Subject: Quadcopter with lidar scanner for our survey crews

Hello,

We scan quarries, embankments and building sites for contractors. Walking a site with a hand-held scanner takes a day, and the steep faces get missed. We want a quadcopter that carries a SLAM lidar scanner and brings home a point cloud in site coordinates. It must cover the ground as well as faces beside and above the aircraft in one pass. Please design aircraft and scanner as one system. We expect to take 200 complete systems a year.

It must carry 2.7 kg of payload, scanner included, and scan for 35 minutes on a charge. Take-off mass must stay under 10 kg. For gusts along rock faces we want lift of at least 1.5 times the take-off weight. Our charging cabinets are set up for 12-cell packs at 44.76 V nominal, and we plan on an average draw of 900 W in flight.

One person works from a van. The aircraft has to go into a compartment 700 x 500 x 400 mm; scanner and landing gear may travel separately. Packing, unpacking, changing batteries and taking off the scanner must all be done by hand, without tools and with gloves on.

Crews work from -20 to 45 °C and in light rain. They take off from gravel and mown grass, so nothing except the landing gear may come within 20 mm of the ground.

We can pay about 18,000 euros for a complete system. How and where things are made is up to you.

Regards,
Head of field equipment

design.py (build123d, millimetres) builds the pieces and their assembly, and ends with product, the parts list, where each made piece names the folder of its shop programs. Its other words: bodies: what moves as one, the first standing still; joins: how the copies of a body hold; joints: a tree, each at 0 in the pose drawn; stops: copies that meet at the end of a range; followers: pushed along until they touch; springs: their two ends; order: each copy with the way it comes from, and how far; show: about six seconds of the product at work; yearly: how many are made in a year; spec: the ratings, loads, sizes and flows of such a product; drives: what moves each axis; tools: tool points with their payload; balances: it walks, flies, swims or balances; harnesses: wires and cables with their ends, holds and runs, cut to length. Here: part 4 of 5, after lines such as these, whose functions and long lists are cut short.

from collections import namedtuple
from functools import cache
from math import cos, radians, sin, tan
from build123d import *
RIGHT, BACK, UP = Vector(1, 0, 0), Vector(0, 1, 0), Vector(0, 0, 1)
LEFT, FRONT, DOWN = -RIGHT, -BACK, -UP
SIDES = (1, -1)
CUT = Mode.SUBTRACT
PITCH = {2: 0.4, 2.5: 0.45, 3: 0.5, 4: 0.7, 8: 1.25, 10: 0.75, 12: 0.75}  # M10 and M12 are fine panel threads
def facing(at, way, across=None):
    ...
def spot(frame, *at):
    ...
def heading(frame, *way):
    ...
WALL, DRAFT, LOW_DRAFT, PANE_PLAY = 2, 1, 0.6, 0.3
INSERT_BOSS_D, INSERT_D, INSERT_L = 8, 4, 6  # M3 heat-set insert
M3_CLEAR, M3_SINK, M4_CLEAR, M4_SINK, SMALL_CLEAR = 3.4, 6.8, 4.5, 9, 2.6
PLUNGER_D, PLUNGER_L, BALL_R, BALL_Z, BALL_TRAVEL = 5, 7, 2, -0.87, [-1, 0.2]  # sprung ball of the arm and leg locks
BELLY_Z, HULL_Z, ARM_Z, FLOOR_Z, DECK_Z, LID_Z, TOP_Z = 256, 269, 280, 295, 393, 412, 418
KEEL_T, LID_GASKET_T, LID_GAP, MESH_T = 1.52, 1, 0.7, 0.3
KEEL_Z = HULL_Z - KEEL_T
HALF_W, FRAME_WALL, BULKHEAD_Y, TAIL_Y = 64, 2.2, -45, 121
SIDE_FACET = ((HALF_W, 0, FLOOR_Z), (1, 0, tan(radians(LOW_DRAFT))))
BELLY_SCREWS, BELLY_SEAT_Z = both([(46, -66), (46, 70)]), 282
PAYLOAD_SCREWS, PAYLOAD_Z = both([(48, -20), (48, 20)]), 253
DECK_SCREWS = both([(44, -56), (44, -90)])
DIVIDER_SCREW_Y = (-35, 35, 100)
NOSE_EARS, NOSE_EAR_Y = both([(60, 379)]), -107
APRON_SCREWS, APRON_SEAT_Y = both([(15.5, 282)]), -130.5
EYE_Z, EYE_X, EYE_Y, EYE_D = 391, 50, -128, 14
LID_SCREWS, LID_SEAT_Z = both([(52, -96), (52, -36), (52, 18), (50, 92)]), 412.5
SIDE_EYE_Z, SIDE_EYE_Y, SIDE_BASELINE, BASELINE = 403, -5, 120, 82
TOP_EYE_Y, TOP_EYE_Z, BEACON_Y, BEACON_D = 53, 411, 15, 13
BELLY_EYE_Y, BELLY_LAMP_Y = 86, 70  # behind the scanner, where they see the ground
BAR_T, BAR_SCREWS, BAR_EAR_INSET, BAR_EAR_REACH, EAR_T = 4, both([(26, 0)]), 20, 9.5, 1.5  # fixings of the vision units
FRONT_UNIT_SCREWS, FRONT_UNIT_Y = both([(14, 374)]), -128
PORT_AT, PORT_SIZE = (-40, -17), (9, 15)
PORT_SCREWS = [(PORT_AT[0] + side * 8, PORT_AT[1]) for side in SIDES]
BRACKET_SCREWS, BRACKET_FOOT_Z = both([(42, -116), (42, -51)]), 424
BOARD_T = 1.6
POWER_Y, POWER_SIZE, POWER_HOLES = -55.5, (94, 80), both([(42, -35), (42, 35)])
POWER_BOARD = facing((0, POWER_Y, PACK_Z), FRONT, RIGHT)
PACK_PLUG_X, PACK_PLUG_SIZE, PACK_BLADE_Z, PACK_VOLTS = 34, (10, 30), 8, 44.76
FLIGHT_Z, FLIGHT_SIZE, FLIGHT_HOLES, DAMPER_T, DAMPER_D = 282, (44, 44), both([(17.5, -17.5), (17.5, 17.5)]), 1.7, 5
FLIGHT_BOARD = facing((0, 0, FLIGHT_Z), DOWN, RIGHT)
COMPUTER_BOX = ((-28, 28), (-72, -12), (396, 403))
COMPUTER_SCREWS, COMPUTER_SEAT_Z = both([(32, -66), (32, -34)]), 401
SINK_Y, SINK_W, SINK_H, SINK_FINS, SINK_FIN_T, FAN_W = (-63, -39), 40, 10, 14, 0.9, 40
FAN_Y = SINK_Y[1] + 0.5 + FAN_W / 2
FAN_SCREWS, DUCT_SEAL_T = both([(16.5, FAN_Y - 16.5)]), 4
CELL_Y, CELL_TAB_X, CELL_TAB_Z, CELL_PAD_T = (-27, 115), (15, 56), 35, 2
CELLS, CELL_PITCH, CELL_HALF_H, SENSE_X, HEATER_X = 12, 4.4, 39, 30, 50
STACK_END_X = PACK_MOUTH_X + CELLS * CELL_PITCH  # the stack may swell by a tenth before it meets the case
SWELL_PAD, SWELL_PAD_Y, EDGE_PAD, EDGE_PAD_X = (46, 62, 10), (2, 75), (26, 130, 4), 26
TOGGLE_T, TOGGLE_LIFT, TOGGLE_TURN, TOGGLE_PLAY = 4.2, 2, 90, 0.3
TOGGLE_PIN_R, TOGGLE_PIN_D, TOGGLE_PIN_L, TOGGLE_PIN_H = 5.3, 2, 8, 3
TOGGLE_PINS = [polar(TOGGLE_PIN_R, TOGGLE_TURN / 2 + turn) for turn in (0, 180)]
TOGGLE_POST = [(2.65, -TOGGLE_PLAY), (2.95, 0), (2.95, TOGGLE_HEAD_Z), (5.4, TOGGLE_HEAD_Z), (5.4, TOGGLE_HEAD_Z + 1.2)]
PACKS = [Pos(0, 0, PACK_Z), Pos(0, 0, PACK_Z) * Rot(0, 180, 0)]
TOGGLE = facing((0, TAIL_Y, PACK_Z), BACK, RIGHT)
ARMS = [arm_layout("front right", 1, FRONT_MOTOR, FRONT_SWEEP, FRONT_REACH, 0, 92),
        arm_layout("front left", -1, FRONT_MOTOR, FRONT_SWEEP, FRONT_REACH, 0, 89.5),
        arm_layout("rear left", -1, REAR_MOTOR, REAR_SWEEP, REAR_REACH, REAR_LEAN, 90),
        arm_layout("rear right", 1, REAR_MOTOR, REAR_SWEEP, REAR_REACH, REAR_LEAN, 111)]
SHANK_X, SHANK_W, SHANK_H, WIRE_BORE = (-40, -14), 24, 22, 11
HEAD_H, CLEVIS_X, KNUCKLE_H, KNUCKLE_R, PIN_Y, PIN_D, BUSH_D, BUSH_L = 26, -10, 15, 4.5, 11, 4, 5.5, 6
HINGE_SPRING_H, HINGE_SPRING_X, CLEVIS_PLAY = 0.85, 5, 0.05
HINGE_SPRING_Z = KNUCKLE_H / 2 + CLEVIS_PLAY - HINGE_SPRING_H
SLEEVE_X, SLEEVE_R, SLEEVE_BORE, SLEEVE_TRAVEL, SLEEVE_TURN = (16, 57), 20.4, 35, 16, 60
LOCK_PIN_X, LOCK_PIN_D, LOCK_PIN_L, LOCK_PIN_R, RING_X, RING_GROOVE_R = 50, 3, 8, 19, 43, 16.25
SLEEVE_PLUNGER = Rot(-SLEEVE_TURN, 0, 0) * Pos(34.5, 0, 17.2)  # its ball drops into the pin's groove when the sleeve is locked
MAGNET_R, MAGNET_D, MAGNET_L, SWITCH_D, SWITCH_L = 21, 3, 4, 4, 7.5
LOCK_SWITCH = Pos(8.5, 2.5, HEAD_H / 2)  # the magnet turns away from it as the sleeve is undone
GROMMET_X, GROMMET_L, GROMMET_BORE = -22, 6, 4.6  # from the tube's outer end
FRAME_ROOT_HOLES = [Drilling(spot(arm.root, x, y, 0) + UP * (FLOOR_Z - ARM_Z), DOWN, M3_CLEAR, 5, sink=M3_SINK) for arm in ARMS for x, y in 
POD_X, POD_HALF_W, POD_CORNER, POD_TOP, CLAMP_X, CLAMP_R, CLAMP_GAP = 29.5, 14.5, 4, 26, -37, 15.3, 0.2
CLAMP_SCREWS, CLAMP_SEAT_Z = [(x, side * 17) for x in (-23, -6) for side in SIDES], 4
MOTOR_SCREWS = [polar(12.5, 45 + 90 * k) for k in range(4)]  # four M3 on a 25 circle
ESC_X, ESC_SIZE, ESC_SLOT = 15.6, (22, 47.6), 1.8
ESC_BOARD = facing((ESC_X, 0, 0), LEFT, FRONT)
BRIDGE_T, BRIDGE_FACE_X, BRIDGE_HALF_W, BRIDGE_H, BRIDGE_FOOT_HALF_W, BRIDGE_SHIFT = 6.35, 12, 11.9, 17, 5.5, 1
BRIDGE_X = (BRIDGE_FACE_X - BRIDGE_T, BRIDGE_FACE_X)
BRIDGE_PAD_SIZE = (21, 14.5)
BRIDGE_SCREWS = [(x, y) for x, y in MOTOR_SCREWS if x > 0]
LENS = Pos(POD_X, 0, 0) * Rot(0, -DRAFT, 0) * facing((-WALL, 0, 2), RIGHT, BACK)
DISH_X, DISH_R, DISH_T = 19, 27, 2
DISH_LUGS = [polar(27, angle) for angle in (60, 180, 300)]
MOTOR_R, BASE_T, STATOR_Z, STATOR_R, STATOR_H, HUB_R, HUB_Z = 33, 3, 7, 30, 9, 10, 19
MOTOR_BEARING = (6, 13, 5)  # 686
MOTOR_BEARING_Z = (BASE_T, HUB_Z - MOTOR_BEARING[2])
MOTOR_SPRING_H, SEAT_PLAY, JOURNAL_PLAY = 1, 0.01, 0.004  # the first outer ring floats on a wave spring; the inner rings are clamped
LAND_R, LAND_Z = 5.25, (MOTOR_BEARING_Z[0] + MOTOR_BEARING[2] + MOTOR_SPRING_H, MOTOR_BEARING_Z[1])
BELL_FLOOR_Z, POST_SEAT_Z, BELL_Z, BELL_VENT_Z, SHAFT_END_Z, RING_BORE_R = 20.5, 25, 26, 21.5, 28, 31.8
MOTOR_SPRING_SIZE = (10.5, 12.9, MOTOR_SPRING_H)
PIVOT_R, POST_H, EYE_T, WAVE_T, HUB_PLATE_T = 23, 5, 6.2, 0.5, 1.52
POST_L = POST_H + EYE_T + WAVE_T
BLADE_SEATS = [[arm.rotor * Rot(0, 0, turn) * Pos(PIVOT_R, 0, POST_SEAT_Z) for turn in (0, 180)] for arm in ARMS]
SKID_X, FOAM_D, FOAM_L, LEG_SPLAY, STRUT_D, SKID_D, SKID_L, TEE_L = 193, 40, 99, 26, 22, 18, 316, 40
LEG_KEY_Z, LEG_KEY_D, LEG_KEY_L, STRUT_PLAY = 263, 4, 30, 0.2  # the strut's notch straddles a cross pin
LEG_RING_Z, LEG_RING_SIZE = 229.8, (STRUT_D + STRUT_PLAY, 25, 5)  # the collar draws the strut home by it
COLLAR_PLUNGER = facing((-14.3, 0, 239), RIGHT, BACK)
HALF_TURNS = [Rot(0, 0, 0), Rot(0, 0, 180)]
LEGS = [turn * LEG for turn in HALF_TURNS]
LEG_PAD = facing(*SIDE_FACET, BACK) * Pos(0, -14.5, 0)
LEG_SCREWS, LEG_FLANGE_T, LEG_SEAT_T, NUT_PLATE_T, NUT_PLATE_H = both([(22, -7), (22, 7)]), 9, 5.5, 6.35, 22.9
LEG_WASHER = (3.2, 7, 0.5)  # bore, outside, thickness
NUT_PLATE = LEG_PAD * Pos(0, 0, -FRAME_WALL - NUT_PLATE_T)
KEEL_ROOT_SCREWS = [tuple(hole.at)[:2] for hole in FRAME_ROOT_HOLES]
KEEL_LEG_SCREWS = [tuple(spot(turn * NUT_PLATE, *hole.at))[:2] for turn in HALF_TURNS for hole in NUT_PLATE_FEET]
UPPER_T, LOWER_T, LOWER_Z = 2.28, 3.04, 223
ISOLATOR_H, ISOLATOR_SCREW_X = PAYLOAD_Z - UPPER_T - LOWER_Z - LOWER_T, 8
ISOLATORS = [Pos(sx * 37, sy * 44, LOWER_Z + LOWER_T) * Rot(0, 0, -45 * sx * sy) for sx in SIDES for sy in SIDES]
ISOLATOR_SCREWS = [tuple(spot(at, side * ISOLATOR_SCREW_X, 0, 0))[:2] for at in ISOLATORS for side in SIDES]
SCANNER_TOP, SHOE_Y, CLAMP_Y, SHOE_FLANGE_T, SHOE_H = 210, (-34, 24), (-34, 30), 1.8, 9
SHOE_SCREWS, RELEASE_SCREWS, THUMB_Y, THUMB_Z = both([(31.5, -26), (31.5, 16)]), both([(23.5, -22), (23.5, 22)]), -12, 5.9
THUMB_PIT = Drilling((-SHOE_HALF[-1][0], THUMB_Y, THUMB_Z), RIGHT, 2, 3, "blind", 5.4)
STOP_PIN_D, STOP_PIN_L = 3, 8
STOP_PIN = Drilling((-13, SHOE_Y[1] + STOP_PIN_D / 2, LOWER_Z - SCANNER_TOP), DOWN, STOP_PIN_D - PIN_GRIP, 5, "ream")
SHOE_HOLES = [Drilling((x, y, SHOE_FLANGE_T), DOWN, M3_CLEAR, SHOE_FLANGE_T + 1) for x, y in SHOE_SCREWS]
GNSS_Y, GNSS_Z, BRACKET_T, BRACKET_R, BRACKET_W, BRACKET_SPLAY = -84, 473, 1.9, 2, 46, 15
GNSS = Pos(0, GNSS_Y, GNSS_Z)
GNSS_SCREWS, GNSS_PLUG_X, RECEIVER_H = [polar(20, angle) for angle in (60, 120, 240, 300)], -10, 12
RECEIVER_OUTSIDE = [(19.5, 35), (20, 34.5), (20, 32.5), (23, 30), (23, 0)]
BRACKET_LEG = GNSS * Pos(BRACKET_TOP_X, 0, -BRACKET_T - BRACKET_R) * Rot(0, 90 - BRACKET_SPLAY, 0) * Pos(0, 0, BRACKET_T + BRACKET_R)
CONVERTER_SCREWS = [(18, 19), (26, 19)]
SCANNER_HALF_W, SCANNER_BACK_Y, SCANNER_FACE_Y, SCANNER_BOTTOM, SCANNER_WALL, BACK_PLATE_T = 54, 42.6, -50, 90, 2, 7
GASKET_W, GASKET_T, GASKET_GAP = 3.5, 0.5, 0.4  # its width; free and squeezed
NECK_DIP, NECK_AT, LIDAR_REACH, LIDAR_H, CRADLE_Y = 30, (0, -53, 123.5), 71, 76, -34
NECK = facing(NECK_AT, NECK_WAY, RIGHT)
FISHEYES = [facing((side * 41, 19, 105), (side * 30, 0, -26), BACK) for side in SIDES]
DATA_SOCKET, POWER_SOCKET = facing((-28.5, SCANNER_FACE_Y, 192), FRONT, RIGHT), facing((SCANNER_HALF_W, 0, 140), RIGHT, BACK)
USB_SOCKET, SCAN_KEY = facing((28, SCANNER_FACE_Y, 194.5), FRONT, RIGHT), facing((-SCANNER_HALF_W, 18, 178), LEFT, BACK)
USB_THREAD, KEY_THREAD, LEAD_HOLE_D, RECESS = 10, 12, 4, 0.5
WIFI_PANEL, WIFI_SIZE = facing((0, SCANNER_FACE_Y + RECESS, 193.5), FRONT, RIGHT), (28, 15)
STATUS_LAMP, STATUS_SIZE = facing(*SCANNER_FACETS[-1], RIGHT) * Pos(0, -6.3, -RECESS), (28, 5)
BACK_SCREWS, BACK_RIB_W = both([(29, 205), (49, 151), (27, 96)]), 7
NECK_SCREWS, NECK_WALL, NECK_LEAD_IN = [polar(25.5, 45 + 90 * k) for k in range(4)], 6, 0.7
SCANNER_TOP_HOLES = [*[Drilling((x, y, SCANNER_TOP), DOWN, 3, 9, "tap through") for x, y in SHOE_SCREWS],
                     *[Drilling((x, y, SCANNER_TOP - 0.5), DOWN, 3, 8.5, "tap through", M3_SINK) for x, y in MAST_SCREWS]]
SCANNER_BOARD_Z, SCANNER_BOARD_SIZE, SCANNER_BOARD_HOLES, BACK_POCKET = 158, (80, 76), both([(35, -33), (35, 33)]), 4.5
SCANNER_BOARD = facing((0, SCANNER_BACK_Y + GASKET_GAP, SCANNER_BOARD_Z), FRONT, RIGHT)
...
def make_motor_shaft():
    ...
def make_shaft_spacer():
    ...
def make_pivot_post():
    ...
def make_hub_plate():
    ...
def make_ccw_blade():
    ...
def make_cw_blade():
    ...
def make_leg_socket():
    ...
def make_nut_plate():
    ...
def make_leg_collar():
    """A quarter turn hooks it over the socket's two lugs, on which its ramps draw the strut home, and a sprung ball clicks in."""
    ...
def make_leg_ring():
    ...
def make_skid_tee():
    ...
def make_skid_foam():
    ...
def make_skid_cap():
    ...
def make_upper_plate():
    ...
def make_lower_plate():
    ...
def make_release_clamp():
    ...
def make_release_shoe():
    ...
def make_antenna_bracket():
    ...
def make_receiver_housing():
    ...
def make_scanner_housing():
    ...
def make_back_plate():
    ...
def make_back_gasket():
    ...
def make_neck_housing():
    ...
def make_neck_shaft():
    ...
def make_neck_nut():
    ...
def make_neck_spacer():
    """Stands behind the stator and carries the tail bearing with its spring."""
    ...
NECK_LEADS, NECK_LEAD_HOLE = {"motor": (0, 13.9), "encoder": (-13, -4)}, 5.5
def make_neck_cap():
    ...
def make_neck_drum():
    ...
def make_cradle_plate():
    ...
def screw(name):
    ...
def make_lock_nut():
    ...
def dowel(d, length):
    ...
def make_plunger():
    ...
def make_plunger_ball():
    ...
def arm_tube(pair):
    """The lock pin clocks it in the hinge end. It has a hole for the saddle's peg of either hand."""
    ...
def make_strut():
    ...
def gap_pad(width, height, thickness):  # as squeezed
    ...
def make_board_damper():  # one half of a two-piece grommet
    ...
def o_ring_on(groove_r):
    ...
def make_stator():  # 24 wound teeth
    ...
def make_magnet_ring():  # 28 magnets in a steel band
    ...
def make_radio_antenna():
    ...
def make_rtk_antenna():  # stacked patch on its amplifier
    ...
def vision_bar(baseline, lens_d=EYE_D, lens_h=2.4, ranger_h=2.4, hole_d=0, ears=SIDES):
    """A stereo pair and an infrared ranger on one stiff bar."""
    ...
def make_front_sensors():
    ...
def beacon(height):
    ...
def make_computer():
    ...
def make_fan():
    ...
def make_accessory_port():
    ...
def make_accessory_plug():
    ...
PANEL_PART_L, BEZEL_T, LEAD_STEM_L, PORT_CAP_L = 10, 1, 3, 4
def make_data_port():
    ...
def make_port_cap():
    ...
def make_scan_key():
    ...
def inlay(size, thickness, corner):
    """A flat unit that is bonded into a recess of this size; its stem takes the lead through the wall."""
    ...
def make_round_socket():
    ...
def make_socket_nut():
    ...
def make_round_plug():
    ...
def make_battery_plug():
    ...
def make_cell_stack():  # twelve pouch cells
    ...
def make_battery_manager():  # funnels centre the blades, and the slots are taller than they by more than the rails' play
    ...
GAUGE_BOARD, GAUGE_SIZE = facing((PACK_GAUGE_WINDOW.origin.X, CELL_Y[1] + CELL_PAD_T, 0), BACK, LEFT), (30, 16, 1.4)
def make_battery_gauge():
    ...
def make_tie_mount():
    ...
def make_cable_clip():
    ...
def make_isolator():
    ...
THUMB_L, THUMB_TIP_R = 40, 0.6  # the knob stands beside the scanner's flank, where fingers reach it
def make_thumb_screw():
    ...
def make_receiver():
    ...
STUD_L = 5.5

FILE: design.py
def make_helical_antenna():
    with BuildPart() as antenna:
        turned([(0, -STUD_L), (4, -STUD_L), (4, 0), (19.5, 0), (21.3, 3), (21.3, 15), (19.5, 17), (19.3, 39), (18.3, 40), (0, 40)])
    return antenna.part


CONVERTER_BOX = ((15, 29), (23, 53), (0, 10))


def make_converter():
    with BuildPart() as converter:
        block(*CONVERTER_BOX)
        fillet(converter.edges().filter_by(Axis.Y), 1.5)
        block(CONVERTER_BOX[0], (15.5, 24), (0, 2))
        bore(at_z(CONVERTER_SCREWS, 0), UP, M3_CLEAR, 2)
    return converter.part


def make_fisheye():
    with BuildPart() as camera:
        turned([(0, -14), (6.95, -14), (6.95, 0), (9, 0), (9, 0.8), (6, 1.2), (5, 0.8), (3, 2), (0, 2.5)])
    return camera.part


def make_scanner_computer():
    with BuildPart() as module:
        extrude(panel(Plane.XY, 55, 40, 3), GASKET_GAP - BACK_POCKET)
    return module.part


def make_neck_grommet():
    with BuildPart() as grommet:
        turned(corners((1.5, 4), (-1.2, NECK_CAP_T + 1.2)))
        turned(corners((NECK_LEAD_HOLE / 2, 4), (0, NECK_CAP_T)), mode=CUT)
    return grommet.part


def make_neck_stator():  # a boot takes its leads through the spacer
    with BuildPart() as stator:
        turned(corners((11.9, 17.975), NECK_MOTOR_Z))
        boss(NECK_SPACER_HOLE.at, UP, NECK_SPACER_HOLE.d - 0.3, NECK_SPACER_Z[1] - NECK_SPACER_Z[0])
    return stator.part


def make_encoder_head():
    with BuildPart() as head:
        extrude(panel(level(0, -11.5, -3), 9, 10, 3), 2.4)
    return head.part


def make_slip_ring():
    with BuildPart() as capsule:
        turned([(0, -1.5), (9.5, -1.5), (9.5, 0), (6.5, 0), (6.5, NECK_CAP_T), (6.2, NECK_CAP_T), (6.2, 20), (0, 20)])
        bore((0, 0, 20), DOWN, 5.1, 12)
    return capsule.part


def make_slip_ring_rotor():
    with BuildPart() as rotor:
        turned([(0, 8.1), (2.5, 8.1), (2.5, 21), (NECK_SHAFT_BORE / 2 - 0.05, 21), (NECK_SHAFT_BORE / 2 - 0.05, 26), (0, 26)])
    return rotor.part


LIDAR_BASE_H, LIDAR_CAP_Z = 21, 72


def make_lidar_base():
    with BuildPart() as base:
        turned([(0, 0), (LIDAR_R - 0.5, 0), (LIDAR_R, 0.5), (LIDAR_R, LIDAR_BASE_H - 1.5), (LIDAR_R - 1.5, LIDAR_BASE_H), (41, LIDAR_BASE_H),
                (41, 10), (20, 10), (20, 19), (5, 19), (5, 60), (0, 60)])
        with BuildSketch(level(3)):
            for start in (-72, 108):
                with PolarLocations(LIDAR_R, 11, start, 99):
                    Rectangle(5, 3)
        extrude(amount=13, mode=CUT)
        block((-5.5, 5.5), (LIDAR_R - 1, LIDAR_R + 5.2), (3, 13))
        bore(at_z(LIDAR_SCREWS, 0), UP, 4, 8.5)
    return base.part


def make_lidar_window():
    with BuildPart() as window:
        turned([(43.5, LIDAR_BASE_H), (45.5, LIDAR_BASE_H), (44, LIDAR_CAP_Z), (42, LIDAR_CAP_Z)])
    return window.part


def make_lidar_cap():
    with BuildPart() as cap:
        boss((0, 0, LIDAR_CAP_Z), UP, 89, LIDAR_H - LIDAR_CAP_Z)
        fillet(cap.edges().sort_by(Axis.Z)[-1], 1.5)
    return cap.part


def make_lidar_rotor():  # motor cup, lens frame with two lenses, and channel boards
    with BuildPart() as rotor:
        turned([(20.5, 12), (24, 12), (24, 22), (38, 22), (38, 25), (0, 25), (0, 19.1), (20.5, 19.1)])
        block((-27, 27), (-20, 12), (25, 66))
        for side in SIDES:
            boss((side * 13, -20, 46), FRONT, 24, 8)
            block((side * 20, side * 21.6), (12, 31), (25, 66))
        bore((0, 0, 12), UP, 10.1, 48.1)
    return rotor.part


# ======== Assembly

SCREWS = {"Root screw": "ISO10642 M3x10", "Keel screw": "ISO7380 M3x8", "Divider screw": "ISO7380 M3x8", "Leg screw": "ISO4762 M3x14",
          "Board screw": "TAPPING 2.9x9.5", "Flight screw": "TAPPING 2.9x13", "Belly screw": "TAPPING 2.9x9.5", "Deck screw": "TAPPING 2.2x6.5", "Computer screw": "TAPPING 2.2x6.5",
          "Sensor screw": "TAPPING 2.2x6.5", "Top sensor screw": "TAPPING 2.2x9.5", "Belly sensor screw": "ISO4762 M2x6", "Port screw": "TAPPING 2.2x6.5", "Fan screw": "ISO4762 M2x16",
          "Lid screw": "TAPPING 2.2x6.5", "Nose screw": "TAPPING 2.2x13", "Apron screw": "TAPPING 2.2x9.5", "Pivot screw": "ISO7380 M3x18", "Toggle screw": "ISO7380 M3x20",
          "Clamp screw": "TAPPING 2.9x13", "Motor screw": "ISO7380 M3x8", "Bridge screw": "ISO7380 M3x25", "Shaft screw": "ISO7380 M4x6", "Dish screw": "TAPPING 2.2x6.5",
          "Payload screw": "ISO4762 M3x14", "Isolator screw": "ISO7380 M3x8", "Upper screw": "ISO7380 M3x6", "Release screw": "ISO7380 M3x8", "Shoe screw": "ISO7380 M3x8",
          "Bracket screw": "ISO4762 M3x8", "Receiver screw": "ISO7380 M2.5x8", "Converter screw": "ISO7380 M3x8", "Back screw": "ISO10642 M3x12", "Mast screw": "ISO10642 M3x6",
          "Scanner board screw": "ISO4762 M2.5x5", "Neck screw": "ISO4762 M2.5x8", "Neck cap screw": "ISO4762 M2x6",
          "Drum screw": "ISO10642 M3x10", "Cradle screw": "ISO10642 M3x10", "Lidar screw": "ISO10642 M4x12"}
FRONT_ARMS, REAR_ARMS = ARMS[:2], ARMS[2:]
SEATS = [seat for pair in BLADE_SEATS for seat in pair]
BLADE_ON_POST = Pos(0, 0, POST_H + EYE_T / 2) * Rot(180, 0, 0)
DISHES = [arm.tip * Pos(DISH_X, 0, POD_TOP) for arm in REAR_ARMS]
BRIDGE = Pos(0, 0, WALL - POD_TOP)
BRIDGE_PAD = BRIDGE * facing((BRIDGE_X[1], 0, BRIDGE_H - BRIDGE_PAD_SIZE[1] / 2), RIGHT, BACK)
PLUNGERS = [*[arm.hinge * SLEEVE_PLUNGER for arm in ARMS], *[leg * COLLAR_PLUNGER for leg in LEGS]]
SKID_ENDS = [leg * facing((0, 0, 0), BACK * side) for leg in LEGS for side in SIDES]
NECK_CAP = NECK * Pos(0, 0, NECK_END_Z - NECK_CAP_T)
TIE_MOUNTS = [*[arm.level * Pos(SHANK_X[0] - 12, 0, FLOOR_Z - FRAME_WALL - ARM_Z) for arm in ARMS],
              *[facing((arm.side * x, y, FLOOR_Z - FRAME_WALL), UP, BACK) for x, y in ((12, -52), (39, 0)) for arm in REAR_ARMS]]
CABLE_CLIPS = [facing((side * HALF_W, -84, FLOOR_Z), (side, 0, SIDE_FACET[1][2]), BACK * side) * Pos(0, rise, 0) * Rot(0, 0, 90) for side in SIDES for rise in (85, 15)]
TOP_SENSORS, BELLY_SENSORS = Pos(0, TOP_EYE_Y, TOP_EYE_Z), facing((0, BELLY_EYE_Y, BELLY_Z + WALL), DOWN, RIGHT)
FAN = Pos(0, FAN_Y, COMPUTER_BOX[2][1])
ROUND_PLUGS = [DATA_SOCKET * Pos(0, 0, 2), POWER_SOCKET * Pos(0, 0, 2), GNSS * facing((GNSS_PLUG_X, 0, -BRACKET_T - 0.3), DOWN)]


def placed(piece, places, shift=Location()):
    return [at * shift * piece for at in places]


def screws_at(name, points, z, way=UP, frames=(Location(),)):
    """Screws whose heads bear at height z of each frame and look along way."""
    return [frame * facing((x, y, z), way) * screw(name) for frame in frames for x, y in points]


def screws_in(name, holes, frame=Location()):
    return [frame * facing(hole.at, -Vector(hole.way)) * screw(name) for hole in holes]


if __name__ == "__main__":
    hinges, tips, motors, rotors = ([getattr(arm, frame) for arm in ARMS] for frame in ("hinge", "tip", "motor", "rotor"))
    motor_bearings = [at * Pos(0, 0, z) for at in motors for z in MOTOR_BEARING_Z]
    nose_plane = [facing((0, 0, 0), FRONT, RIGHT)]
    inserts = [*[facing((x, y, BELLY_Z + WALL), DOWN) for x, y in PAYLOAD_SCREWS], *[Pos(x, y, BRACKET_FOOT_Z) for x, y in BRACKET_SCREWS]]
    assembly = Compound(children=[
        make_centre_frame(),  # Centre frame-1
        Pos(0, 0, KEEL_Z) * make_keel_plate(),  # Keel plate-1
        *screws_at("Keel screw", KEEL_ROOT_SCREWS + KEEL_LEG_SCREWS, KEEL_Z, DOWN),  # Keel screw
        make_bottom_cover(),  # Bottom cover-1
        make_nose_cover(),  # Nose cover-1
        make_deck(),  # Deck-1
        make_top_cover(),  # Top cover-1
        Pos(0, 0, LID_Z) * make_lid_gasket(),  # Lid gasket-1
        Pos(0, 0, TOP_Z - WALL - MESH_T) * make_exhaust_mesh(),  # Exhaust mesh-1
        Pos(0, 0, TOP_Z - WALL - MESH_T) * make_intake_mesh(),  # Intake mesh-1
        PACKS[0] * make_divider(),  # Divider-1
        *placed(ring(3, INSERT_D, INSERT_L, -INSERT_L), inserts),  # Insert
        *screws_at("Divider screw", [(0, y) for y in DIVIDER_SCREW_Y], FLOOR_Z - FRAME_WALL, DOWN),  # Divider screw
        *screws_at("Divider screw", [(0, y) for y in DIVIDER_SCREW_Y[1:]], DECK_Z + WALL),  # Divider screw
        *screws_at("Belly screw", BELLY_SCREWS, BELLY_SEAT_Z, DOWN),  # Belly screw
        *screws_at("Deck screw", DECK_SCREWS, DECK_Z + WALL),  # Deck screw
        *screws_at("Lid screw", LID_SCREWS, LID_SEAT_Z),  # Lid screw
        *screws_at("Nose screw", NOSE_EARS, -NOSE_EAR_Y, frames=nose_plane),  # Nose screw
        *screws_at("Apron screw", APRON_SCREWS, -APRON_SEAT_Y, frames=nose_plane),  # Apron screw

        POWER_BOARD * make_power_board(),  # Power board-1
        *placed(make_battery_plug(), [POWER_BOARD * Pos(side * PACK_PLUG_X, 0, 0) for side in SIDES]),  # Battery plug
        FLIGHT_BOARD * make_flight_board(),  # Flight board-1
        *placed(make_board_damper(), [facing((x, y, z), way) for z, way in ((FLIGHT_Z, UP), (FLIGHT_Z - BOARD_T, DOWN)) for x, y in FLIGHT_HOLES]),  # Board damper
        *placed(ring(3.1, 4, BOARD_T + 2 * DAMPER_T, -DAMPER_T), [FLIGHT_BOARD * Pos(x, y) for x, y in FLIGHT_HOLES]),  # Damper sleeve
        *screws_at("Board screw", POWER_HOLES, BOARD_T, frames=[POWER_BOARD]),  # Board screw
        *screws_at("Flight screw", FLIGHT_HOLES, BOARD_T + DAMPER_T, frames=[FLIGHT_BOARD]),  # Flight screw
        make_computer(),  # Computer-1
        *screws_at("Computer screw", COMPUTER_SCREWS, COMPUTER_SEAT_Z + EAR_T),  # Computer screw
        Pos(0, SINK_Y[1], COMPUTER_BOX[2][1]) * make_heat_sink(),  # Heat sink-1
        FAN * make_fan(),  # Fan-1
        *screws_at("Fan screw", FAN_SCREWS, COMPUTER_BOX[2][1] + SINK_H),  # Fan screw
        Pos(0, 0, COMPUTER_BOX[2][1] + SINK_H) * make_duct_seal(),  # Duct seal-1
        Pos(0, 0, EYE_Z) * make_front_sensors(),  # Front sensors-1
        *placed(vision_bar(SIDE_BASELINE), SIDE_SENSORS[:2]),  # Side sensors
        *placed(vision_bar(BASELINE, hole_d=2), [SIDE_SENSORS[2], BELLY_SENSORS]),  # Short sensors
        TOP_SENSORS * vision_bar(BASELINE, 10, 3, 8.5, SMALL_CLEAR, ears=()),  # Top sensors-1
        *screws_at("Sensor screw", SIDE_SENSOR_SCREWS, SIDE_EYE_Z + EAR_T / 2),  # Sensor screw
        *placed(screw("Sensor screw"), [facing(at, BACK) for at in at_y(FRONT_UNIT_SCREWS, FRONT_UNIT_Y + EAR_T)]),  # Sensor screw
        *screws_at("Top sensor screw", TOP_SENSOR_SCREWS, TOP_EYE_Z),  # Top sensor screw
        *screws_at("Belly sensor screw", BAR_SCREWS, WALL, frames=[BELLY_SENSORS]),  # Belly sensor screw
        Pos(0, BEACON_Y, DECK_Z + WALL) * beacon(31),  # Beacon-1
        facing((0, BELLY_LAMP_Y, BELLY_Z + WALL + 5), DOWN) * beacon(10.5),  # Belly lamp-1
        Pos(*PORT_AT, DECK_Z + WALL) * make_accessory_port(),  # Accessory port-1
        *screws_at("Port screw", PORT_SCREWS, COMPUTER_SEAT_Z + EAR_T),  # Port screw
        *placed(make_tie_mount(), TIE_MOUNTS),  # Tie mount

        *placed(make_battery_case(), PACKS),  # Battery case
        *placed(make_battery_lid(), PACKS),  # Battery lid
        *placed(make_gauge_window(), PACKS, PACK_GAUGE_WINDOW.offset(0.4).location),  # Gauge window
        *placed(make_cell_stack(), PACKS),  # Cell stack
        *placed(make_cell_pad(), [at * facing((0, y, 0), FRONT, RIGHT) for at in PACKS for y in (CELL_Y[0], CELL_Y[1] + CELL_PAD_T)]),  # Cell pad
        *placed(make_swell_pad(), [at * facing((STACK_END_X, y, 0), RIGHT, BACK) for at in PACKS for y in SWELL_PAD_Y]),  # Swell pad
        *placed(make_edge_pad(), [at * facing((EDGE_PAD_X, sum(CELL_Y) / 2, side * CELL_HALF_H), UP * side, RIGHT) for at in PACKS for side in SIDES]),  # Edge pad
        *placed(make_battery_gauge(), PACKS, GAUGE_BOARD),  # Battery gauge
        *placed(make_battery_manager(), PACKS),  # Battery manager
        TOGGLE * make_toggle(),  # Toggle-1
        *placed(dowel(TOGGLE_PIN_D, TOGGLE_PIN_L), [TOGGLE * Pos(x, y, TOGGLE_PIN_H - TOGGLE_PIN_L) for x, y in TOGGLE_PINS]),  # Toggle pin
        TOGGLE * Pos(0, 0, TOGGLE_T) * make_toggle_spring(),  # Toggle spring-1
        TOGGLE * make_toggle_post(),  # Toggle post-1
        TOGGLE * Pos(0, 0, TOGGLE_POST[-1][1]) * screw("Toggle screw"),  # Toggle screw-1

        *placed(make_front_root(), [arm.root for arm in FRONT_ARMS]),  # Front root
        ARMS[2].root * make_left_rear_root(),  # Left rear root-1

        ARMS[3].root * make_right_rear_root(),  # Right rear root-1
        *screws_in("Root screw", FRAME_ROOT_HOLES),  # Root screw
        *placed(dowel(PIN_D, HEAD_H), hinges, Pos(0, PIN_Y, -HEAD_H / 2)),  # Hinge pin
        *placed(make_root_liner(), hinges, Pos(SHANK_X[0], 0, 0) * ALONG_X),  # Root liner
        *placed(ring(PIN_D + 0.03, BUSH_D, BUSH_L), [at * Pos(0, PIN_Y, z) for at in hinges for z in (HINGE_SPRING_Z - BUSH_L, -KNUCKLE_H / 2)]),  # Hinge bush
        *placed(ring(4.2, 8, HINGE_SPRING_H), hinges, Pos(0, PIN_Y, HINGE_SPRING_Z)),  # Hinge spring
        *placed(make_hinge_end(), hinges),  # Hinge end
        *placed(dowel(LOCK_PIN_D, LOCK_PIN_L), hinges, Pos(LOCK_PIN_X, 0, LOCK_PIN_R - LOCK_PIN_L)),  # Lock pin
        *placed(o_ring_on(RING_GROOVE_R), hinges, Pos(RING_X, 0, 0) * ALONG_X),  # Sleeve ring
        *placed(make_lock_sleeve(), hinges),  # Lock sleeve
        *placed(make_plunger(), PLUNGERS),  # Plunger
        *placed(make_plunger_ball(), PLUNGERS),  # Plunger ball
        *placed(dowel(MAGNET_D, MAGNET_L), hinges, Pos(SLEEVE_X[0], 0, MAGNET_R) * ALONG_X),  # Lock magnet
        *placed(dowel(SWITCH_D, SWITCH_L), hinges, LOCK_SWITCH * Pos(0, 0, -SWITCH_L)),  # Lock sensor
        *placed(arm_tube(FRONT_ARMS), hinges[:2]),  # Front tube
        *placed(arm_tube(REAR_ARMS), hinges[2:]),  # Rear tube
        *placed(make_tube_grommet(), tips, Pos(GROMMET_X - GROMMET_L / 2, 0, 0) * ALONG_X),  # Tube grommet
        *placed(make_motor_saddle(), tips),  # Motor saddle
        *placed(make_mount_cap(), tips),  # Mount cap
        *screws_at("Clamp screw", CLAMP_SCREWS, CLAMP_SEAT_Z, frames=tips),  # Clamp screw
        *placed(make_speed_controller(), tips, ESC_BOARD),  # Speed controller
        *placed(make_heat_bridge(), tips, BRIDGE),  # Heat bridge
        *placed(gap_pad(*BRIDGE_PAD_SIZE, ESC_X - BOARD_T - BRIDGE_X[1]), tips, BRIDGE_PAD),  # Controller pad
        *screws_at("Bridge screw", BRIDGE_SCREWS, BRIDGE_H, frames=[at * BRIDGE for at in tips]),  # Bridge screw
        *placed(make_lamp_lens(), tips, LENS),  # Lamp lens
        *placed(make_radio_antenna(), tips[:2], Pos(0, 0, POD_TOP + DISH_T)),  # Radio antenna
        *placed(make_radome(), tips[:2], Pos(0, 0, POD_TOP)),  # Radome
        *placed(make_antenna_dish(), DISHES),  # Antenna dish
        *placed(make_rtk_antenna(), DISHES, Pos(0, 0, DISH_T)),  # RTK antenna
        *placed(make_rtk_cap(), DISHES, Pos(0, 0, DISH_T)),  # RTK cap
        *screws_at("Dish screw", DISH_LUGS, 0, DOWN, DISHES),  # Dish screw

        *placed(make_motor_base(), motors),  # Motor base
        *screws_at("Motor screw", [at for at in MOTOR_SCREWS if at not in BRIDGE_SCREWS], 0, frames=[at * BRIDGE for at in tips]),  # Motor screw
        *placed(make_stator(), motors),  # Stator
        *placed(ring(8.3, *MOTOR_BEARING[1:]), motor_bearings),  # Motor bearing outer
        *placed(ring(MOTOR_BEARING[0], 8.2, MOTOR_BEARING[2]), motor_bearings),  # Motor bearing inner
        *placed(ring(*MOTOR_SPRING_SIZE), motors, Pos(0, 0, LAND_Z[0] - MOTOR_SPRING_H)),  # Motor spring
        *placed(make_shaft_spacer(), rotors, Pos(0, 0, MOTOR_BEARING_Z[0] + MOTOR_BEARING[2])),  # Shaft spacer
        *placed(make_magnet_ring(), rotors),  # Magnet ring
        *placed(make_motor_bell(), rotors),  # Motor bell
        *placed(make_motor_shaft(), rotors),  # Motor shaft
        *screws_at("Shaft screw", [(0, 0)], BASE_T, DOWN, rotors),  # Shaft screw
        *placed(make_pivot_post(), SEATS),  # Pivot post
        *placed(make_cw_blade(), BLADE_SEATS[0] + BLADE_SEATS[2], BLADE_ON_POST),  # CW blade
        *placed(make_ccw_blade(), BLADE_SEATS[1] + BLADE_SEATS[3], BLADE_ON_POST),  # CCW blade
        *placed(ring(6.4, 12, WAVE_T), SEATS, Pos(0, 0, POST_H + EYE_T)),  # Wave washer
        *placed(make_hub_plate(), rotors, Pos(0, 0, POST_SEAT_Z + POST_L)),  # Hub plate
        *screws_at("Pivot screw", [(0, 0)], POST_L + HUB_PLATE_T, frames=SEATS),  # Pivot screw

        *placed(make_leg_socket(), HALF_TURNS),  # Leg socket
        *placed(dowel(LEG_KEY_D, LEG_KEY_L), LEGS, facing((0, -LEG_KEY_L / 2, LEG_KEY_Z), BACK)),  # Leg key
        *placed(make_nut_plate(), HALF_TURNS, NUT_PLATE),  # Nut plate
        *placed(ring(*LEG_WASHER), [turn * LEG_PAD * Pos(x, y, LEG_SEAT_T) for turn in HALF_TURNS for x, y in LEG_SCREWS]),  # Leg washer
        *screws_at("Leg screw", LEG_SCREWS, LEG_SEAT_T + LEG_WASHER[2], frames=[turn * LEG_PAD for turn in HALF_TURNS]),  # Leg screw
        *placed(make_leg_collar(), LEGS),  # Leg collar
        *placed(make_strut(), LEGS),  # Strut
        *placed(make_leg_ring(), LEGS, Pos(0, 0, LEG_RING_Z)),  # Leg ring
        *placed(make_skid_tee(), LEGS),  # Skid tee
        *placed(ring(SKID_D - 3, SKID_D, SKID_L, -SKID_L / 2), SKID_ENDS[::2]),  # Skid tube
        *placed(make_skid_foam(), SKID_ENDS, Pos(0, 0, TEE_L / 2)),  # Skid foam
        *placed(make_skid_cap(), SKID_ENDS, Pos(0, 0, SKID_L / 2)),  # Skid cap

        Pos(0, 0, PAYLOAD_Z - UPPER_T) * make_upper_plate(),  # Upper plate-1
        *screws_at("Payload screw", PAYLOAD_SCREWS, PAYLOAD_Z - UPPER_T, DOWN),  # Payload screw
        *placed(make_isolator(), ISOLATORS),  # Isolator
        *screws_at("Isolator screw", ISOLATOR_SCREWS, LOWER_Z, DOWN),  # Isolator screw
        *screws_at("Upper screw", ISOLATOR_SCREWS, PAYLOAD_Z),  # Upper screw
        Pos(0, 0, LOWER_Z) * make_lower_plate(),  # Lower plate-1
        Pos(0, 0, SCANNER_TOP) * make_release_clamp(),  # Release clamp-1
        *screws_at("Release screw", RELEASE_SCREWS, LOWER_Z + LOWER_T),  # Release screw
        Pos(*STOP_PIN.at[:2], LOWER_Z - STOP_PIN_L) * dowel(STOP_PIN_D, STOP_PIN_L),  # Stop pin-1
        facing((THUMB_PIT.at[0] + THUMB_PIT.sink / 2 - THUMB_TIP_R - THUMB_L, THUMB_Y, SCANNER_TOP + THUMB_Z), LEFT) * make_thumb_screw(),  # Thumb screw-1
        Pos(0, 0, SCANNER_TOP) * make_release_shoe(),  # Release shoe-1
        *screws_in("Shoe screw", SHOE_HOLES, Pos(0, 0, SCANNER_TOP)),  # Shoe screw
        GNSS * make_antenna_bracket(),  # Antenna bracket-1
        *screws_at("Bracket screw", BRACKET_SCREWS, BRACKET_FOOT_Z + BRACKET_T),  # Bracket screw
        GNSS * make_receiver_housing(),  # Receiver housing-1
        GNSS * make_receiver(),  # Receiver-1
        *screws_at("Receiver screw", GNSS_SCREWS, -BRACKET_T, DOWN, [GNSS]),  # Receiver screw
        GNSS * Pos(0, 0, RECEIVER_OUTSIDE[0][1]) * make_helical_antenna(),  # Helical antenna-1
        BRACKET_LEG * make_converter(),  # Converter-1
        *screws_at("Converter screw", CONVERTER_SCREWS, 2, frames=[BRACKET_LEG]),  # Converter screw
        *placed(make_lock_nut(), [BRACKET_LEG * facing((x, y, -BRACKET_T), DOWN) for x, y in CONVERTER_SCREWS]),  # Converter nut
        Pos(*PORT_AT, TOP_Z) * make_accessory_plug(),  # Accessory plug-1
        *placed(make_round_plug(), ROUND_PLUGS),  # Round plug
        *placed(make_cable_clip(), CABLE_CLIPS),  # Cable clip

        make_scanner_housing(),  # Scanner housing-1
        *screws_in("Mast screw", SCANNER_TOP_HOLES[len(SHOE_SCREWS):]),  # Mast screw
        USB_SOCKET * make_data_port(),  # Data port-1
        USB_SOCKET * Pos(0, 0, BEZEL_T) * make_port_cap(),  # Port cap-1
        SCAN_KEY * make_scan_key(),  # Scan key-1
        STATUS_LAMP * inlay(STATUS_SIZE, 1, 3),  # Status lamp-1
        WIFI_PANEL * inlay(WIFI_SIZE, 1.6, 1.2),  # Wi-Fi antenna-1
        SCANNER_BOARD * make_back_plate(),  # Back plate-1
        SCANNER_BOARD * make_back_gasket(),  # Back gasket-1
        *screws_in("Back screw", BACK_PLATE_HOLES[:len(BACK_SCREWS)], SCANNER_BOARD),  # Back screw
        SCANNER_BOARD * make_scanner_board(),  # Scanner board-1
        SCANNER_BOARD * make_scanner_computer(),  # Scanner computer-1
        SCANNER_BOARD * Pos(0, 0, -BACK_POCKET) * gap_pad(50, 35, GASKET_GAP),  # Computer pad-1
        *screws_at("Scanner board screw", SCANNER_BOARD_HOLES, BOARD_T, frames=[SCANNER_BOARD]),  # Scanner board screw
        *placed(make_fisheye(), FISHEYES),  # Fisheye camera
        *placed(make_round_socket(), [DATA_SOCKET, POWER_SOCKET]),  # Round socket
        *placed(make_socket_nut(), [DATA_SOCKET, POWER_SOCKET], Pos(0, 0, -SCANNER_WALL)),  # Socket nut
        NECK * make_neck_housing(),  # Neck housing-1
        NECK * Pos(0, 0, NECK_RING_Z) * o_ring_on(NECK_RING_R),  # Neck ring-1
        *screws_at("Neck screw", NECK_SCREWS, NECK_FLANGE_T, frames=[NECK]),  # Neck screw
        NECK * Pos(0, 0, NECK_BEARING_Z) * ring(23.9, *NECK_BEARING[1:]),  # Neck bearing outer-1
        NECK * Pos(0, 0, NECK_BEARING_Z) * ring(NECK_BEARING[0], 23.8, NECK_BEARING[2]),  # Neck bearing inner-1
        NECK * Pos(0, 0, TAIL_BEARING_Z) * ring(20, *TAIL_BEARING[1:]),  # Tail bearing outer-1
        NECK * Pos(0, 0, TAIL_BEARING_Z) * ring(TAIL_BEARING[0], 19.9, TAIL_BEARING[2]),  # Tail bearing inner-1
        NECK * Pos(0, 0, TAIL_BEARING_Z - NECK_SPRING_H) * ring(22, 25.8, NECK_SPRING_H),  # Neck spring-1
        NECK * Pos(0, 0, 6) * ring(22, 28, 4),  # Neck seal-1
        NECK * make_neck_shaft(),  # Neck shaft-1
        NECK * Pos(0, 0, NECK_BEARING_Z) * make_neck_nut(),  # Neck nut-1
        NECK * make_neck_spacer(),  # Neck spacer-1
        NECK * make_neck_stator(),  # Neck stator-1
        NECK * Pos(0, 0, NECK_MOTOR_Z[0]) * ring(NECK_ROTOR_BORE, 23, NECK_MOTOR_Z[1] - NECK_MOTOR_Z[0] - 0.3),  # Neck rotor-1
        NECK * Pos(0, 0, NECK_SHAFT_END_Z) * ring(17, 23, 3),  # Encoder ring-1
        NECK * Pos(0, 0, NECK_END_Z) * make_encoder_head(),  # Encoder head-1
        NECK_CAP * make_neck_cap(),  # Neck cap-1
        NECK_CAP * Pos(*NECK_LEADS["motor"]) * make_neck_grommet(),  # Neck grommet-1
        *screws_at("Neck cap screw", NECK_CAP_SCREWS, 0, DOWN, [NECK_CAP]),  # Neck cap screw
        NECK_CAP * make_slip_ring(),  # Slip ring-1
        NECK_CAP * make_slip_ring_rotor(),  # Slip ring rotor-1
        NECK * make_neck_drum(),  # Neck drum-1
        *screws_in("Drum screw", DRUM_HOLES[:len(DRUM_SCREWS)], NECK),  # Drum screw
        LIDAR * make_cradle_plate(),  # Cradle plate-1
        *screws_in("Cradle screw", CRADLE_HOLES[:len(CRADLE_SCREWS)], LIDAR),  # Cradle screw
        *screws_in("Lidar screw", CRADLE_HOLES[len(CRADLE_SCREWS):], LIDAR),  # Lidar screw
        LIDAR * make_lidar_base(),  # Lidar base-1
        LIDAR * make_lidar_window(),  # Lidar window-1
        LIDAR * make_lidar_cap(),  # Lidar cap-1
        LIDAR * make_lidar_rotor(),  # Lidar rotor-1
    ])


# ======== The product

SHELL, BLACK, ANODISED, SCANNER_GREY = "#2b2c2e plastic", "#18191a plastic", "#262729 anodised", "#92989e paint"
AL, AL_HARD, AL_SHEET, AL_PROFILE = "aluminium 6061-T6", "aluminium 7075-T6", "aluminium 5052-H32", "aluminium 6063-T6"
NYLON = "PA6-GF30"
MADE = {"Centre frame": (NYLON, SHELL), "Bottom cover": ("PC-ABS", SHELL), "Nose cover": ("PC-ABS", SHELL), "Deck": (NYLON, SHELL),
        "Top cover": ("PC-ABS", SHELL), "Divider": (AL_PROFILE, ANODISED), "Heat sink": (AL_PROFILE, ANODISED),
        "Power board": ("FR4", "green plastic"), "Flight board": ("FR4", "green plastic"), "Speed controller": ("FR4", "green plastic"),
        "Scanner board": ("FR4", "green plastic"), "Battery case": ("PC-ABS V0", SHELL), "Battery lid": ("PC-ABS V0", SHELL),
        "Gauge window": ("acrylic", "#060607 plastic"), "Cell pad": ("foam", "black foam"), "Toggle": ("PA12", "#55575a plastic"),
        "Front root": (AL_HARD, ANODISED), "Left rear root": (AL_HARD, ANODISED), "Right rear root": (AL_HARD, ANODISED),
        "Hinge end": (AL_HARD, ANODISED), "Lock sleeve": ("PBT-GF30", SHELL), "Motor saddle": (NYLON, SHELL), "Mount cap": (NYLON, SHELL),
        "Lamp lens": ("acrylic", "#0c0c0e plastic"), "Radome": ("PC", SHELL), "Antenna dish": ("PC", SHELL), "RTK cap": ("PC", SHELL),
        "Motor base": (AL, ANODISED), "Motor bell": (AL, ANODISED),
        "Motor shaft": ("stainless steel 420", "stainless steel"), "Pivot post": (AL_HARD, ANODISED),
        "CW blade": (NYLON, SHELL), "CCW blade": (NYLON, SHELL), "Hub plate": (AL_HARD, ANODISED),
        "Leg socket": ("PA12", SHELL), "Nut plate": (AL, "aluminium"), "Leg collar": ("PA12", SHELL), "Skid tee": ("PA12", SHELL),
        "Skid foam": ("foam", "black foam"), "Tube grommet": ("foam", "black foam"), "Skid cap": ("rubber EPDM", "black rubber"),
        "Upper plate": (AL, ANODISED), "Lower plate": (AL, ANODISED), "Release clamp": (AL_PROFILE, ANODISED), "Release shoe": (AL_PROFILE, "aluminium"),
        "Antenna bracket": (AL_SHEET, "#4a4b4d paint"), "Receiver housing": (AL, "#4a4b4d paint"),
        "Scanner housing": ("aluminium A356", SCANNER_GREY), "Back plate": (AL, SCANNER_GREY), "Neck housing": (AL, "aluminium"),
        "Neck shaft": (AL_HARD, "aluminium"), "Neck cap": (AL_SHEET, "aluminium"), "Neck drum": (AL, SCANNER_GREY), "Cradle plate": (AL, SCANNER_GREY),
        "Neck nut": (AL_HARD, ANODISED), "Neck spacer": (AL, "aluminium"), "Back gasket": ("silicone", "black rubber"),
        "Root liner": ("PA12", BLACK), "Heat bridge": (AL, "aluminium"), "Keel plate": (AL_HARD, ANODISED), "Lid gasket": ("foam", "black foam"),
        "Exhaust mesh": ("fabric", "black fabric"), "Intake mesh": ("fabric", "black fabric"), "Duct seal": ("foam", "black foam"),
        "Swell pad": ("foam", "black foam"), "Edge pad": ("foam", "black foam"), "Toggle post": (AL_HARD, ANODISED),
        "Toggle spring": ("stainless spring steel 301", "stainless steel"), "Shaft spacer": ("stainless steel 303", "stainless steel"), "Leg ring": (AL, ANODISED)}


def bought(name, finish, material, grams, threads=()):
    return {"bought": name, "finish": finish, "material": material, "grams": grams, **({"threads": list(threads)} if threads else {})}


def thread(d, start, end, male=False, pitch=None):
    return {"male": male, "d": d, "pitch": pitch or PITCH[d], "from": list(start), "to": list(end)}


LIFT_MOTOR = "frameless outrunner motor set 6009, 130 rpm/V, 50 V, 20 A peak"
NECK_MOTOR = "frameless torque motor set 36 x 20, 12 V, 0.2 Nm/A, 2 A peak"
LIDAR_UNIT = "32-channel spinning lidar with its motor, 905 nm, 120 m, 9 to 36 V, 10 W"
PLUNGER = "press-in spring plunger 5 x 7 with 4 mm ball, 15 to 22 N"
SLIP_RING, ENCODER = "capsule slip ring 12.4 mm, 8 ways, 2 A", "off-axis magnetic absolute encoder, 17 bit, 5 V"
BOUGHT = {
    **{name: {"bought": size, "finish": "blackened steel"} for name, size in SCREWS.items()},
    **{name: {"bought": SCREWS[name], "finish": "stainless steel"} for name in ("Bracket screw", "Back screw", "Cradle screw", "Lidar screw", "Mast screw", "Flight screw")},
    "Insert": {"bought": "INSERT M3x6"}, "Converter nut": {"bought": "ISO10511 M3", "finish": "blackened steel"},
    "Leg washer": {"bought": "ISO7089 M3", "finish": "blackened steel"},
    **{name: {"bought": f"ISO2338 {d}x{length}", "finish": "stainless steel"} for name, d, length in (
        ("Hinge pin", PIN_D, HEAD_H), ("Lock pin", LOCK_PIN_D, LOCK_PIN_L), ("Toggle pin", TOGGLE_PIN_D, TOGGLE_PIN_L),
        ("Leg key", LEG_KEY_D, LEG_KEY_L), ("Stop pin", STOP_PIN_D, STOP_PIN_L))},
    "Sleeve ring": {"bought": "ORING 32.5x1.5"}, "Neck ring": {"bought": "ORING 41.5x1.5"},
    # Wave and disc springs are drawn flat at their fitted height
    "Wave washer": bought("wave spring washer 6.4 x 12 x 0.2, 1.0 free, 25 N at 0.5", "stainless steel", "stainless spring steel 301", 0.13),
    "Motor spring": bought("bearing preload wave spring washer 10.5 x 12.9 x 0.15, 1.8 free, 12 N at 1.0", "stainless steel", "stainless spring steel 301", 0.06),
    "Neck spring": bought("bearing preload wave spring washer 22 x 25.8 x 0.3, 2.4 free, 50 N at 1.0", "stainless steel", "stainless spring steel 301", 0.35),
    "Hinge spring": bought("two disc spring washers 8 x 4.2 x 0.4 nested, 1.0 free, 420 N at 0.85", "stainless steel", "stainless spring steel 301", 0.23),
    "Plunger": bought(PLUNGER, "stainless steel", "stainless steel 303", 0.5), "Plunger ball": bought(PLUNGER, "stainless steel", "steel", 0.26),
    "Lock magnet": bought("neodymium magnet 3 x 4, N42", "chrome", "neodymium", 0.2),
    "Lock sensor": bought("potted Hall sensor 4 x 7.5, 1.5 mT, open drain, 5 V", BLACK, "PBT-GF30", 0.2),
    "Motor bearing outer": {"bought": "BEARING 686"}, "Motor bearing inner": {"bought": "BEARING 686"},
    "Neck bearing outer": {"bought": "BEARING 6804"}, "Neck bearing inner": {"bought": "BEARING 6804"},
    "Tail bearing outer": {"bought": "BEARING 6803"}, "Tail bearing inner": {"bought": "BEARING 6803"},
    "Hinge bush": bought("wrapped press-fit bush 4 x 5.5 x 6, steel-backed PTFE", "steel", "steel", 0.5),
    "Front tube": bought("carbon fibre tube 25 x 23, cut to 287 and drilled", SHELL, "carbon fibre", 34),
    "Rear tube": bought("carbon fibre tube 25 x 23, cut to 255 and drilled", SHELL, "carbon fibre", 30),
    "Strut": bought("carbon fibre tube 22 x 19, cut to 256 and notched", SHELL, "carbon fibre", 39),
    "Skid tube": bought("carbon fibre tube 18 x 15, cut to 316", SHELL, "carbon fibre", 38),
    "Stator": bought(LIFT_MOTOR, "copper", "copper", 105), "Magnet ring": bought(LIFT_MOTOR, "blackened steel", "steel", 46),
    "Radio antenna": bought("printed dipole antenna 2.4 and 5.8 GHz with U.FL socket", "green plastic", "FR4", 3),
    "RTK antenna": bought("active stacked patch GNSS antenna L1/L2 with U.FL socket, 43 mm", "#d8d0c0 plastic", "ceramic", 35),
    "Battery plug": bought("blade battery connector, 2 power and 2 data poles, 60 V 40 A", BLACK, "PBT-GF30", 7),
    "Board damper": bought("silicone shoulder grommet 4 x 5 x 7, flange 2 free", "blue rubber", "silicone", 0.1),
    "Damper sleeve": bought("spacer sleeve 3.1 x 4 x 5", "stainless steel", "stainless steel 304", 0.2),
    "Controller pad": bought("self-adhesive thermal gap pad 21 x 14.5 x 2.5, 5 W/mK", "grey rubber", "silicone", 1.5),
    "Computer pad": bought("self-adhesive thermal gap pad 50 x 35 x 0.5, 5 W/mK", "grey rubber", "silicone", 2.5),
    "Computer": bought("vision, radio and dual RTK computer module 12 V 12 W", "aluminium", "aluminium", 60,
                       [thread(2, (x, y, COMPUTER_BOX[2][1]), (x, y, COMPUTER_BOX[2][0])) for x, y in FAN_SCREWS]),
    "Fan": bought("blower fan 40 x 40 x 10, 5 V 0.8 W", BLACK, "PBT-GF30", 12),
    "Front sensors": bought("stereo camera, pilot camera and infrared ranger module, 100 mm baseline, 5 V 2 W", "#050506 plastic", "PC", 45),
    "Side sensors": bought("stereo camera and infrared ranger module, 120 mm baseline, 5 V 1 W", "#050506 plastic", "PC", 18),
    "Short sensors": bought("stereo camera and infrared ranger module, 82 mm baseline, 5 V 1 W", "#050506 plastic", "PC", 14,
                            [thread(2, (x, y, 0), (x, y, -BAR_T)) for x, y in BAR_SCREWS]),

    "Top sensors": bought("stereo camera and raised infrared ranger module, 82 mm baseline, 5 V 1 W", "#050506 plastic", "PC", 15),
    "Beacon": bought("LED strobe beacon 5 V 1 W", "#3a3c40 plastic", "PC", 5), "Belly lamp": bought("LED beacon and landing lamp 12 V 2 W", "clear", "PC", 4),
    "Accessory port": bought("sealed USB-C accessory socket 24 V 4 A with screw flange", BLACK, "PC", 5),
    "Accessory plug": bought("USB-C cable plug, overmoulded", BLACK, "PVC", 4),
    "Tie mount": bought("adhesive cable tie mount 10 x 10", "white plastic", "PA6", 0.4), "Cable clip": bought("adhesive cable clip 3.6", BLACK, "PA6", 0.2),
    "Cell stack": bought("lithium-ion pouch cell stack 12S, 44.76 V 7350 mAh, 280 Wh/kg, 30 A, with cell taps, thermistor and heating foil", "aluminium", "lithium cell", 1180),
    "Battery manager": bought("12S battery protection module with balancer, SMBus, isolating and warming switches, fuse and keyed blade socket, 40 A", "green plastic", "FR4", 42),
    "Battery gauge": bought("four-LED charge gauge with touch key, 3.3 V", "green plastic", "FR4", 1.5),
    "Isolator": bought("wire rope isolator 34 x 32 x 25, 1.8 rope", "#6c6e70 paint", "stainless steel 304", 13,
                       [thread(3, (side * ISOLATOR_SCREW_X, 0, z), (side * ISOLATOR_SCREW_X, 0, z + 5)) for side in SIDES for z in (0, ISOLATOR_H - 5)]),
    "Thumb screw": bought("knurled thumb screw M4 x 40 with cone point and nylon locking patch", "stainless steel", "stainless steel 304", 16,
                          [thread(4, (0, 0, 0), (0, 0, 2 - THUMB_L), True)]),
    "Receiver": bought("RTK GNSS receiver module 5 V 1 W", "#55575a plastic", "PC", 22),
    "Helical antenna": bought("helical GNSS antenna L1/L2/L5 with hollow M8 stud and coax pigtail", "#444547 plastic", "PC", 26, [thread(8, (0, 0, 0), (0, 0, -STUD_L), True)]),
    "Converter": bought("potted step-down converter 24 V to 10.8 V 3 A with fuse", BLACK, "ABS", 12),
    "Round plug": bought("locking round cable plug, 9.6 mm", BLACK, "PA6", 4),
    "Round socket": bought("sealed locking round panel socket M9 x 0.5, 3 A", "#55575a paint", "brass C360", 6, [thread(9, (0, 0, -1), (0, 0, -12), True, 0.5)]),
    "Socket nut": bought("panel nut M9 x 0.5, 11 across flats", "chrome", "brass C360", 0.7, [thread(9, (0, 0, 0), (0, 0, -2), pitch=0.5)]),
    "Data port": bought("sealed USB-C panel socket M10 x 0.75", "#55575a paint", "brass C360", 4, [thread(USB_THREAD, (0, 0, 0), (0, 0, -PANEL_PART_L), True)]),
    "Port cap": bought("USB-C dust cap", "#b4b9be rubber", "silicone", 0.3),
    "Scan key": bought("sealed piezo key M12 x 0.75, 24 V 0.2 A", SCANNER_GREY, "aluminium", 4, [thread(KEY_THREAD, (0, 0, 0), (0, 0, -PANEL_PART_L), True)]),
    "Status lamp": bought("potted red and green LED light bar 27 x 4, 3.3 V 0.03 W", "#c9cdd0 plastic", "PC", 0.3),
    "Wi-Fi antenna": bought("adhesive on-metal Wi-Fi patch antenna 27 x 14 with coax pigtail, 5 GHz", "#b4b9be plastic", "FR4", 1.5),
    "Fisheye camera": bought("12 MP fisheye camera module, 200 degrees, 5 V 1 W", "#0a0a0c plastic", "PC", 14),
    "Scanner computer": bought("SLAM computer module with 512 GB and Wi-Fi, 5 V 9 W", "aluminium", "aluminium", 35),
    "Neck seal": bought("rotary shaft lip seal 22 x 28 x 4", "black rubber", "rubber NBR", 2),
    "Neck grommet": bought("rubber grommet 3 x 5.5 x 8 for 2 mm sheet", "black rubber", "rubber EPDM", 0.2),
    "Neck stator": bought(NECK_MOTOR, "copper", "copper", 76), "Neck rotor": bought(NECK_MOTOR, "steel", "steel", 28),
    "Encoder ring": bought(ENCODER, "dark grey plastic", "steel", 3), "Encoder head": bought(ENCODER, "green plastic", "FR4", 1),
    "Slip ring": bought(SLIP_RING, BLACK, "PC", 6), "Slip ring rotor": bought(SLIP_RING, BLACK, "PC", 2),
    "Lidar base": bought(LIDAR_UNIT, "#d2d3d4 paint", "aluminium", 400, [thread(4, (x, y, 0), (x, y, 8.5)) for x, y in LIDAR_SCREWS]),
    "Lidar window": bought(LIDAR_UNIT, "#040405 plastic", "PC", 40), "Lidar cap": bought(LIDAR_UNIT, "#d2d3d4 paint", "aluminium", 70),
    "Lidar rotor": bought(LIDAR_UNIT, "dark green plastic", "aluminium", 290)}


def some(name, count, group=0):
    """The copies of a piece that belong to one arm, leg or other group."""
    return [f"{name}-{group * count + k + 1}" for k in range(count)]


def each(number, *names):
    return [f"{name}-{number}" for name in names]


def put(copies, way=None, travel=40, frame=Location()):
    return {"put": [copies] if isinstance(copies, str) else copies, **({"from": heading(frame, *way), "travel": travel} if way is not None else {})}


def hinge(name, on, moves, frame, at=(0, 0, 0), axis=UP, **more):
    return {"name": name, "type": "hinge", "on": on, "moves": moves, "at": spot(frame, *at), "axis": heading(frame, *axis), **more}


# Screws in metal threads and the neck nut are set with threadlocker, the motor shafts with retaining compound; no join lists these
bodies, joints, joins, stops, followers, drives = {"airframe": ["Centre frame-1"]}, [], [], [], [], []
ROOTS = ["Front root-1", "Front root-2", "Left rear root-1", "Right rear root-1"]
BLADE_FOLD, BLADE_SWING, PARKED_ROTOR = 90, 148, (-20, 18, -38, 18)


def detent(number, on, against):
    """A plunger's ball, and what its spring presses it on."""
    name, ball, frame = f"{on} detent", f"Plunger ball-{number}", PLUNGERS[number - 1]
    bodies[name] = [ball]
    joints.append({**hinge(name, on, name, frame, (0, 0, BALL_Z), range=BALL_TRAVEL), "type": "slide"})
    followers.append({"joint": name, "between": [ball, against], "toward": 1})


def ready_to_fold(k):
    """The sleeve is undone, and the blades lie side by side, turned clear of the other arm."""
    arm = ARMS[k]
    return {f"{arm.name} lock.turn": SLEEVE_TURN, f"{arm.name} lock.slide": SLEEVE_TRAVEL, f"{arm.name} rotor": PARKED_ROTOR[k],
            f"{arm.name} blade 1": BLADE_FOLD, f"{arm.name} blade 2": -BLADE_FOLD}
